We supply pads, compounds and wheels to metal-finishing shops. Customers with two-handed burnishing machines need a polishing drum wheel for the first, cutting stage, before a soft wheel brings up the shine.

1. Used with bar compound on stainless steel, iron, brass and aluminium, mostly sheet and tube. It must leave an even band at least 85 mm wide in one pass.
2. It fits a 19 mm spindle with two opposite 6 x 6 mm parallel keys to DIN 6885. A shoulder and a 30 mm end washer clamp it with about 2 kN. The mounting length must be 99 to 100.5 mm.
3. The user slides it on by hand, either end first, without hunting for a single position.
4. The machine's hood clears a drum of up to 120 mm diameter.
5. At least 15 mm of wear, measured on the radius, before the drum is scrap.
6. The machine delivers 750 W at the spindle between 900 and 2,500 rpm, and the user presses with up to 100 N. The drive must have a safety factor of 3.
7. Some machines idle at 4,000 rpm. The drum must hold together at one and a half times that.
8. The working face runs true within 1 mm when mounted.
9. No more than 0.5 kg, since the user carries it at the end of the tool.
10. It works from -10 to 80 °C in wax and metal dust, and survives a 1 m drop from a bench.
11. 50,000 a year. It is a throwaway item and has to be cheap.
12. We have cutting presses, industrial sewing, gluing benches, general machining and plastics moulding. Outside firms supply castings, pressings, extrusions, textiles, adhesives and tooling.

**Design reasoning**

**What the machine does to the drum**

1. **Torque: 8 N m.** 750 W at 900 rpm (94 rad/s) gives 8 N m. At 2,500 rpm it is only 2.9 N m, so the slow end sets the drive.
2. **Rim load: 152 N of drag with 100 N of pressure.** The drag is 8 N m over a 52.5 mm radius. Together they make 182 N. At the end far from the shoulder that is a tipping moment of about 182 N x 99 mm = 18 N m at the shoulder.
3. **Burst speed: 6,000 rpm**, or 628 rad/s.

**Cloth where it cuts, something cheaper where it doesn't**

4. **Woven sisal, edge-on.** The yarn ends hold wax and grit and spring back after each contact. Cotton cloth alone is softer and cuts more slowly. Abrasive flaps carry their own grit and make the bar compound pointless.
5. **A separate core of about 50 mm.** Cloth rings could run right down to the 19 mm spindle. That needs 27% more sisal, all of it below the depth that can be worn away, and the steel keys would bear on loose yarn. A core puts a hard material at the keys.
6. **105 mm diameter.** At the hood's limit of 120 mm the sisal alone would weigh 0.47 kg (9,250 mm² x 1,050 g/m² x 48 plies), so the drum would pass 0.5 kg. At 105 mm it weighs 0.33 kg, and 27 mm of cloth still stands outside the core.
7. **Glue, not end flanges.** Flanges could clamp the cloth, but they add two pieces and put a hard edge nearer the work as the drum wears. Glue has little to do: 8 N m at the 25.6 mm hole radius is 312 N over 15,700 mm², or 0.02 MPa. If one section takes all the drag it is 0.16 MPa.

**Eight packs that can be sewn**

8. **Eight sections of 12.2 mm.** One pack 97.6 mm thick can't be sewn through. Each section has six 1.9 mm sisal plies between two 0.4 mm cotton facings. The facings give the stitches a firm base and keep one section's sisal off the next one's thread.
9. **One spiral seam.** It starts at 50 mm radius and runs inward at 6 mm pitch for 3.5 turns, to about 29 mm. Separate circles would mean a stop and a thread end for each row. The last full turn begins at 35 mm radius, so 17.5 mm can wear away before the rim reaches it.
10. **Within a section, each ply's weave is turned 32° from the last.** Cloth wears differently along and across its yarns, and aligned plies would wear the drum towards a square. The seams' ends are spread round the drum at 45° steps for balance.

**A light core that carries the keys**

11. **Moulded PA6-GF30, hollow.** A solid nylon core would weigh about 0.22 kg and put the drum over its limit. I use an outer tube, a keyed sleeve and four ribs, with walls of 2 to 2.5 mm at the ends. A solid aluminium hub with broached keyways would weigh about 0.44 kg. Glass-filled nylon also takes a knock better than a brittle resin.
12. **Four keyways at 90°.** Two would fit the spindle, but with four the drum goes on at any quarter turn. A rib stands behind each keyway.
13. **Ribs 2 mm thick.** 8 N m at 15.2 mm radius puts 131 N on each rib. Over its 7.3 mm height, with a section modulus of 100 x 2²/6 = 67 mm³, that is 14 MPa, even without the web's help.
14. **The sleeve takes the clamp.** It runs the full 100 mm, and 2 kN on about 182 mm² under the washer is 11 MPa. Nylon creeps under such a load, faster at 80 °C, so the clamp force left after long heat must be measured before release; the next sums take the full 2 kN. Tipping the sleeve off its seat takes roughly 2 kN x 12 mm = 24 N m, against the 18 N m from the work on a new drum if the shoulder end alone resists it. Worn to 35 mm radius, the drum can put about 25 N m there, so the bore must then bear on the spindle too.

**A drafted bore that doesn't rock**

15. **Two waists, 36 mm apart.** Mould pins need draft, here 0.5°. Pins meeting at a single waist would leave the drum rocking on one narrow ring. Reaming would add an operation to a cheap part. So two opposite quarters of the bore have their 19.2 mm waist 18 mm to one side of the middle, and the other two have it 18 mm to the other side. Forked pins from both ends form them and shut on each other at a 3° slant. The mouths open to 20.4 mm.
16. **Keyways 6.2 mm wide, parallel for 20 mm at the waist.** The keys drive there. On 10 mm, one key doing all the work would press at 30 MPa, a factor of only 1.6 on the core's weld line. A parallel face longer than 20 mm would drag more as the pin leaves.

**Keeping glue in the joint**

17. **Sixteen ridges, 0.7 mm high.** The core tapers from 50.9 mm in the middle to 50 mm at the ends, inside 51.2 mm holes. That leaves 0.16 to 0.6 mm for glue. The ridges press 0.1 to 0.5 mm into the cloth, so they centre each section, key it, and stop it wiping the core dry.
18. **A bead at each end.** The core stands 1.2 mm proud of the cloth, which makes a corner for a 0.6 mm high bead of epoxy.

**Making it at 50,000 a year**

- **Core:** injection moulded, with no machining. A 2.5 mm web, 5 mm off the middle, closes the pockets between pins 54 and 44 mm long; pins from one end alone would need 100 mm. The long pins have 0.5° draft and the short ones 0.75°, so the moulding leaves the fixed half first. Pocket corners are rounded at 1 mm.
- **Sisal plies and cotton facings:** die-cut flat rings, rim and hole in one stroke so that they stay concentric. The rims stay raw.
- **Beads:** metered two-part epoxy.
- **Bought:** polyester thread, Tex 210, about 1 g a section; cloth by the roll; epoxy.

**Putting it together**

1. Lay a facing, six plies and a facing on a centring plug, turning each ply. Clamp and sew from the rim inward. Make eight.
2. Roughen and degrease the core. Stand it in a plate with a 1.2 mm recess.
3. Coat the core, the hole edges and a ring round each hole with epoxy, keeping it out of the keyways. Push the sections on; the core's 0.4 mm chamfer and the ridges' lead-ins help them over.
4. Press a like plate down until it seats on the core. This sets the stack to 97.6 mm. Cure.
5. Take the plates off and run a bead round each end.
6. Spin the drum on its own bore, true it and rake off loose fibres. Gauge bore and keyways with a keyed plug, which also clears flash.

**Against the brief**

- **Cutting on the four metals:** to be tested.
- **Even band of 85 mm:** met in width, 97.6 mm. Evenness across the seven 0.8 mm cotton lines is to be tested.
- **Spindle fit and length:** met. The bore clears the spindle by 0.1 to 0.3 mm over its tolerance, each keyway flank stands 0.1 mm off the key and is placed within 0.08 mm, and the core is 100 ± 0.3 mm long.
- **Either end first, no hunting:** met, at any quarter turn.
- **Hood, 120 mm:** met, 105.3 mm over the yarn ends.
- **Wear of 15 mm:** met, 17.5 mm. Each time the rim reaches a row it cuts the thread, and the cloth outside the next row is held less firmly.
- **Drive factor of 3:** not yet shown. The core comes out just above 3 by calculation, even if one key does all the work, provided that the keys reach the full length of the parallel faces. Then 8 N m at 10.4 mm is 770 N on 20 x 2.6 mm of flank, or 15 MPa. I estimate the warm, damp nylon at 80 MPa, and 60% of that on the weld line opposite the gate. That gives a factor of 5.4, or 3.2 on the weld line. The ribs' 14 MPa leaves 3.4 there. Margins this thin need the grade's real strength, damp, at 80 °C and across a weld line; if it brings either factor below 3, the ribs or the driving faces must grow. Still to be checked are whether the pins leave these longer faces without scoring them, and whether the keys on customers' machines reach 28 mm to each side of the core's middle. The strength of core and glue is to be tested.
- **6,000 rpm:** to be tested. If the cloth held none of its own pull, 0.35 kg at 40.6 mm radius would put about 4 MPa of hoop stress in the tube.
- **Running true within 1 mm:** to be tested. The clamp squares the drum. On a loose end screw it could tilt by an estimated 0.37° with the bore at its nominal size.
- **Mass of 0.5 kg:** not yet shown. I estimate 0.48 kg, with the sisal taken at 1,050 g/m². Cloth 6% heavier would use up the 20 g left, so the cloth's weight must be agreed with its supplier.
- **-10 to 80 °C, wax and metal dust, and the 1 m drop:** to be tested. Heat is the main doubt for the epoxy, whose grade must be chosen for its strength at 80 °C.
- **Cheap:** not costed. Cutting one ring a stroke wastes the centres and corners of the cloth, and roughening the core is an extra step.

design.py (build123d, millimetres) builds the pieces and their assembly, and ends with product, the parts list, where each made piece names the folder of its shop programs. Its other words: joins: how the copies of a body hold; order: each copy with the way it comes from, and how far; show: about six seconds of the product at work; stands: false if it is held, hung or bolted down; mounted: what a wall, door or bench holds; spins: how it spins; part_of: the larger machine; in_place: wound, tied or threaded where it sits; carries: the load of its use; yearly: how many are made in a year; spec: the ratings, loads, sizes and flows of such a product; tolerances: datums, sizes and fits that matter, by piece.

FILE: design.py
"""Sisal polishing drum, 105 x 100 x 19: eight sewn cloth sections glued on a keyed core."""
import math

from build123d import *


DRUM_D = 105

# Core, with its walls as they are at the end faces
CORE_L = 100  # the full mounting width: the end washer clamps the sleeve against the spindle's shoulder
CORE_D = 50
CORE_CHAMFER = 0.4  # leads the sections on
TUBE_WALL = 2.5
WALL = 2  # sleeve and ribs
POCKET_R = 1
WEB = 2.5  # closes the pockets
WEB_R = 0.5
WEB_Z = 5  # off the middle, so that the moulding stays on the ejector half's longer pins
DRAFT = 0.5
SHORT_POCKET_DRAFT = 0.75  # lets go of the mould's fixed half first
SLOPE = math.tan(math.radians(DRAFT))
CORE_MID_D = CORE_D + CORE_L * SLOPE

# Bore, used as moulded. Two opposite quarters have a parallel waist on one side of the middle and the other two
# on the other side, so that the drafted bore bears on the spindle at two places.
BORE_D = 19.2  # at the waists
KEYWAYS = 4
KEYWAY_W = 6.2  # at the waists, for DIN 6885 keys 6 x 6
KEYWAY_FLOOR_D = 25.3  # at the waists
KEYWAY_R = 0.3  # at the waists
WAIST_Z = 18  # from the middle
LAND_L = 3  # parallel length of the round lands
FLANK_L = 20  # parallel length of the keyways, on which the keys drive
SHUT_OFF = 3  # slant of the joint between two quarters
FLARE = (CORE_L + 2 * WAIST_Z - LAND_L) * SLOPE
MOUTH_L = 2  # down to the step inside each mouth

# Ridges along the core centre the sections, keep them from wiping off the glue, and key them
RIDGES = 16
RIDGE_H = 0.7
RIDGE_R = 2
RIDGE_L = 97.4  # between the lead-ins, which the beads cover
RIDGE_LEAD = 1

# Cloth
SECTIONS = 8
PLIES = 6  # in a section, between two facings
PLY_T = 1.9
FACING_T = 0.4
HOLE_D = 51.2  # leaves room for glue between the ridges over the core's whole length
YARNS = 96  # the rim is cut round; the weave's yarn ends are drawn on it as an even relief
YARN_RELIEF = 0.3
YARN_R = 2
PLY_TURN = 32  # each ply's weave against the last, so that the drum wears round
SECTION_T = PLIES * PLY_T + 2 * FACING_T
STACK_W = SECTIONS * SECTION_T  # as pressed and glued; the spindle's shoulder and washer meet the core alone

# Seam: one spiral of lockstitch through each section
SEAM_START_R = 50
SEAM_START_ANGLE = 135
SEAM_PITCH = 6
SEAM_TURNS = 3.5
STITCH_L = 6
THREAD_D = 0.6
STITCH_W, STITCH_H = 0.9, 0.3  # the thread lies flat on the facing, half sunk in

# Bead of glue round each end of the core
BEAD_W = 2
BEAD_H = 0.6
BEAD_R = 0.5


def polar(radius, angle):
    return Vector(radius, 0).rotate(Axis.Z, angle)


def cross(width, diameter):
    """An arm at each keyway, ending on a circle."""
    with BuildSketch() as arms:
        with PolarLocations(diameter / 2, KEYWAYS):
            Rectangle(diameter, width)
        Circle(diameter / 2, mode=Mode.INTERSECT)
    return arms.sketch


def hourglass(section, waist_l):
    """A section that is parallel over its waist, widens from there to both ends, and steps out at the nearer mouth."""
    waist_end = Plane.XY.offset(WAIST_Z + waist_l / 2)
    with BuildPart() as room:
        extrude(waist_end * section, amount=CORE_L)
        draft(room.faces().filter_by(Plane.XY, reverse=True), waist_end, -DRAFT)
        extrude(waist_end * section, amount=-waist_l / 2)
        mirror(about=Plane.XY.offset(WAIST_Z))
        with BuildSketch(-Plane.XY.offset(CORE_L / 2)):
            offset(section, amount=FLARE / 2, kind=Kind.INTERSECTION)
        extrude(amount=MOUTH_L, taper=DRAFT)
    return room.part


def bore_quarter():
    """The room of one keyway and half of each land beside it."""
    with BuildSketch() as keyways:
        add(cross(KEYWAY_W, KEYWAY_FLOOR_D))
        fillet(keyways.vertices().sort_by_distance((0, 0))[KEYWAYS:], KEYWAY_R)
    rooms = [hourglass(Circle(BORE_D / 2), LAND_L), hourglass(keyways.sketch, FLANK_L)]
    with BuildPart() as quarter:
        add(rooms)
        for side in (1, -1):
            split(bisect_by=Plane((0, 0, 0), z_dir=polar(1, side * 45) - (0, 0, math.tan(math.radians(SHUT_OFF)))))
    return quarter.part


def pocket(end_face, depth, angle):
    """The room between tube, sleeve and two ribs, drafted from an end face down to the web."""
    with BuildPart() as room:
        with BuildSketch(end_face) as outline:
            Circle(CORE_D / 2 - TUBE_WALL)
            Circle((BORE_D + FLARE) / 2 + WALL, mode=Mode.SUBTRACT)
            add(cross(KEYWAY_W + FLARE + 2 * WALL, KEYWAY_FLOOR_D + FLARE + 2 * WALL), mode=Mode.SUBTRACT)
            with Locations((WALL / 2, WALL / 2)):
                Rectangle(CORE_D, CORE_D, align=Align.MIN, mode=Mode.INTERSECT)
            fillet(outline.vertices(), POCKET_R)
        extrude(amount=depth)
        draft(room.faces().filter_by(Plane.XY, reverse=True), end_face, angle)
        fillet(room.faces().sort_by(Axis(end_face.location))[-1].edges(), WEB_R)
    return room.part


def half_ridge():
    """A ridge from the core's middle to one end, drafted like the tube."""
    crest, tip = RIDGE_L / 2, RIDGE_L / 2 + RIDGE_LEAD
    with BuildPart() as ridge:
        with BuildSketch(Plane.XZ):
            Polygon((0, 0), (0, tip), (RIDGE_LEAD - RIDGE_R, tip), (-RIDGE_R, crest), (-RIDGE_R - crest * SLOPE, 0), align=None)
        revolve(axis=Axis.Z)
    return Pos(CORE_D / 2 + RIDGE_H - RIDGE_R, 0, 0) * ridge.part


def make_core():
    """Ridged tube, keyed sleeve and a rib behind each keyway. It goes on the spindle either end first."""
    half = CORE_L / 2
    pockets = [pocket(Plane.XY.offset(-half), half + WEB_Z - WEB / 2, DRAFT),
               pocket(-Plane.XY.offset(half), half - WEB_Z - WEB / 2, SHORT_POCKET_DRAFT)]
    quarter, ridge = bore_quarter(), half_ridge()
    with BuildPart() as core:
        Cone(CORE_MID_D / 2, CORE_D / 2, half, align=(Align.CENTER, Align.CENTER, Align.MIN))
        chamfer(core.edges().sort_by(Axis.Z)[-1], CORE_CHAMFER)
        with PolarLocations(0, RIDGES):
            add(ridge)
        mirror(about=Plane.XY)
        with PolarLocations(0, KEYWAYS):
            add(pockets, mode=Mode.SUBTRACT)
        with PolarLocations(0, KEYWAYS // 2):
            add([quarter, Rot(180, 0, 90) * quarter], mode=Mode.SUBTRACT)
    return core.part


def make_sisal_ply():
    """A flat woven ring; the yarn ends in its raw rim carry the compound and do the cutting."""
    with BuildPart() as ply:
        with BuildSketch():
            Circle((DRUM_D - YARN_RELIEF) / 2)
            with PolarLocations((DRUM_D + YARN_RELIEF) / 2 - YARN_R, YARNS):
                Circle(YARN_R)
            Circle(HOLE_D / 2, mode=Mode.SUBTRACT)
        extrude(amount=PLY_T)
    return ply.part


def make_cotton_facing():
    """The firm base for the stitches on each side of a section."""
    with BuildPart() as facing:
        with BuildSketch():
            Circle(DRUM_D / 2)
            Circle(HOLE_D / 2, mode=Mode.SUBTRACT)
        extrude(amount=FACING_T)
    return facing.part


def needle_holes():
    """One stitch apart along the spiral, from the rim inward."""
    holes, turns = [], 0
    while turns < SEAM_TURNS:
        radius = SEAM_START_R - SEAM_PITCH * turns
        holes.append(polar(radius, SEAM_START_ANGLE + 360 * turns))
        turns += STITCH_L / (2 * math.pi * radius)
    return holes


def make_stitching():
    """The thread as sewn: through the pack at each needle hole, and from hole to hole on both facings."""
    holes = needle_holes()
    stitches = [Plane((a + b) / 2, x_dir=b - a, z_dir=(0, 0, 1)) for a, b in zip(holes, holes[1:])]
    with BuildPart() as thread:
        with BuildSketch():
            with Locations(*holes):
                Circle(THREAD_D / 2)
        extrude(amount=SECTION_T)
        with BuildSketch(*(Plane.XY.offset(z - STITCH_H / 2) for z in (0, SECTION_T))):
            with Locations(*stitches):
                Ellipse(STITCH_L / 2 - THREAD_D / 4, STITCH_W / 2)
        extrude(amount=STITCH_H)
    return thread.part


def make_glue_bead():
    """Epoxy in the corner between the core and an end facing."""
    ridge = Pos(0, 0, -STACK_W / 2) * half_ridge()
    with BuildPart() as bead:
        with BuildSketch():
            Circle(CORE_D / 2 + BEAD_W)
        extrude(amount=BEAD_H)
        fillet(bead.edges().sort_by(Axis.Z)[-1], BEAD_R)
        Hole(CORE_D / 2)
        with PolarLocations(0, RIDGES):
            add(ridge, mode=Mode.SUBTRACT)
    return bead.part


if __name__ == "__main__":
    ply, facing, stitching, bead = make_sisal_ply(), make_cotton_facing(), make_stitching(), make_glue_bead()
    drum = Pos(0, 0, DRUM_D / 2) * Plane.YZ.location
    # The seams' ends are spread round the drum, for balance
    sections = [drum * Pos(0, 0, i * SECTION_T - STACK_W / 2) * Rot(0, 0, (i + 1) * 360 / SECTIONS) for i in range(SECTIONS)]
    plies = [Pos(0, 0, FACING_T + i * PLY_T) * Rot(0, 0, i * PLY_TURN) for i in range(PLIES)]
    assembly = Compound(children=[
        drum * make_core(),  # Core-1
        *[section * place * ply for section in sections for place in plies],  # Sisal ply
        *[section * Pos(0, 0, z) * facing for section in sections for z in (0, SECTION_T - FACING_T)],  # Cotton facing
        *[section * stitching for section in sections],  # Stitching
        *[drum * Rot(flip, 0, 0) * Pos(0, 0, STACK_W / 2) * bead for flip in (180, 0)],  # Glue bead
    ])

# The cloth of each section, in the order in which it is laid
PACKS = {n: [f"Cotton facing-{2 * n - 1}", *(f"Sisal ply-{(n - 1) * PLIES + i + 1}" for i in range(PLIES)), f"Cotton facing-{2 * n}"]
         for n in range(1, SECTIONS + 1)}
SISAL = [copy for pack in PACKS.values() for copy in pack[1:-1]]
CENTRE = [0, 0, DRUM_D / 2]
SPINDLE = [1, 0, 0]
TORQUE = 8000  # N mm: 750 W at 900 rpm
ON_SLEEVE_END = polar((BORE_D + FLARE + WALL) / 2, 180 / KEYWAYS) + (0, 0, CORE_L / 2)
ON_LAND = polar(BORE_D / 2, 120 / KEYWAYS) + (0, 0, WAIST_Z)
ON_FLANK = [(BORE_D + KEYWAY_FLOOR_D) / 4, KEYWAY_W / 2, WAIST_Z]

product = {
    "name": "Sisal polishing drum",
    "yearly": 50000,
    "part_of": "burnishing machine",
    "stands": False,
    "mounted": ["Core-1"],  # keyed on the machine's spindle, and turning with it
    "pieces": {
        "Core": {"folder": "core", "material": "PA6-GF30", "finish": "black plastic"},
        "Sisal ply": {"folder": "sisal_ply", "material": "fabric", "finish": "#d2c890 fabric"},  # woven sisal
        "Cotton facing": {"folder": "cotton_facing", "material": "fabric", "finish": "#e6e7c6 fabric"},  # cotton buff cloth
        "Glue bead": {"folder": "glue_bead", "material": "cast epoxy", "finish": "#7c7c68 plastic"},  # two-part epoxy paste
        "Stitching": {"bought": "polyester sewing thread, Tex 210", "material": "fabric", "finish": "#d6cf9c fabric", "grams": 1},  # polyester
    },
    "joins": [
        *([f"Stitching-{n}", cloth, "sew"] for n, pack in PACKS.items() for cloth in pack),
        *([cloth, "Core-1", "glue"] for pack in PACKS.values() for cloth in pack),
        *([PACKS[n][-1], PACKS[n + 1][0], "glue"] for n in range(1, SECTIONS)),  # a ring of epoxy round the hole
        ["Glue bead-1", "Core-1", "glue"], ["Glue bead-1", PACKS[1][0], "glue"],
        ["Glue bead-2", "Core-1", "glue"], ["Glue bead-2", PACKS[SECTIONS][-1], "glue"],
    ],
    "order": [
        *({"group": f"section {n}", "steps": [
            *({"put": [cloth], "from": SPINDLE, "travel": SECTION_T} for cloth in pack),
            {"put": [f"Stitching-{n}"], "in_place": "threaded"}]} for n, pack in PACKS.items()),  # machine-sewn
        {"put": ["Core-1"]},
        # The core, roughened and coated with epoxy, stands in a recessed plate that stops the first section
        *({"put": [f"@section {n}"], "from": SPINDLE, "travel": CORE_L + SECTION_T} for n in PACKS),
        # A like plate seats on the core's other end and holds the stack to its width while it cures.
        # The beads are then run on from a nozzle, and the drum is trued and raked on its bore
        {"put": ["Glue bead-1"], "in_place": "poured"},
        {"put": ["Glue bead-2"], "in_place": "poured"},
    ],
    "spins": {"axis": SPINDLE, "at": CENTRE},  # driven by the spindle's keys, either way round
    "show": [{"move": {"spin": 720}, "seconds": 6, "steady": True}],
    "carries": [
        {"on": SISAL, "newtons": 100, "way": [0, 0, 1]},  # pressed on the work
        {"on": SISAL, "newtons": round(TORQUE / (DRUM_D / 2)), "way": [0, 1, 0]},
    ],
    "tolerances": {"Core": {"datums": [ON_SLEEVE_END, ON_LAND],
                            "features": [{"at": ON_LAND, "size": [-0.1, 0.1]}, {"at": ON_FLANK, "place": 0.08},
                                         {"at": ON_SLEEVE_END, "place": 0.3}]}},
    "spec": {
        "size": [CORE_L, DRUM_D, DRUM_D], "grams": 450, "rpm": 4000,
        "use": "hand-held power tool", "celsius": [-10, 80], "drop_mm": 1000,
        "mates": [["Core-1", "keyed hub 19"]],
    },
}
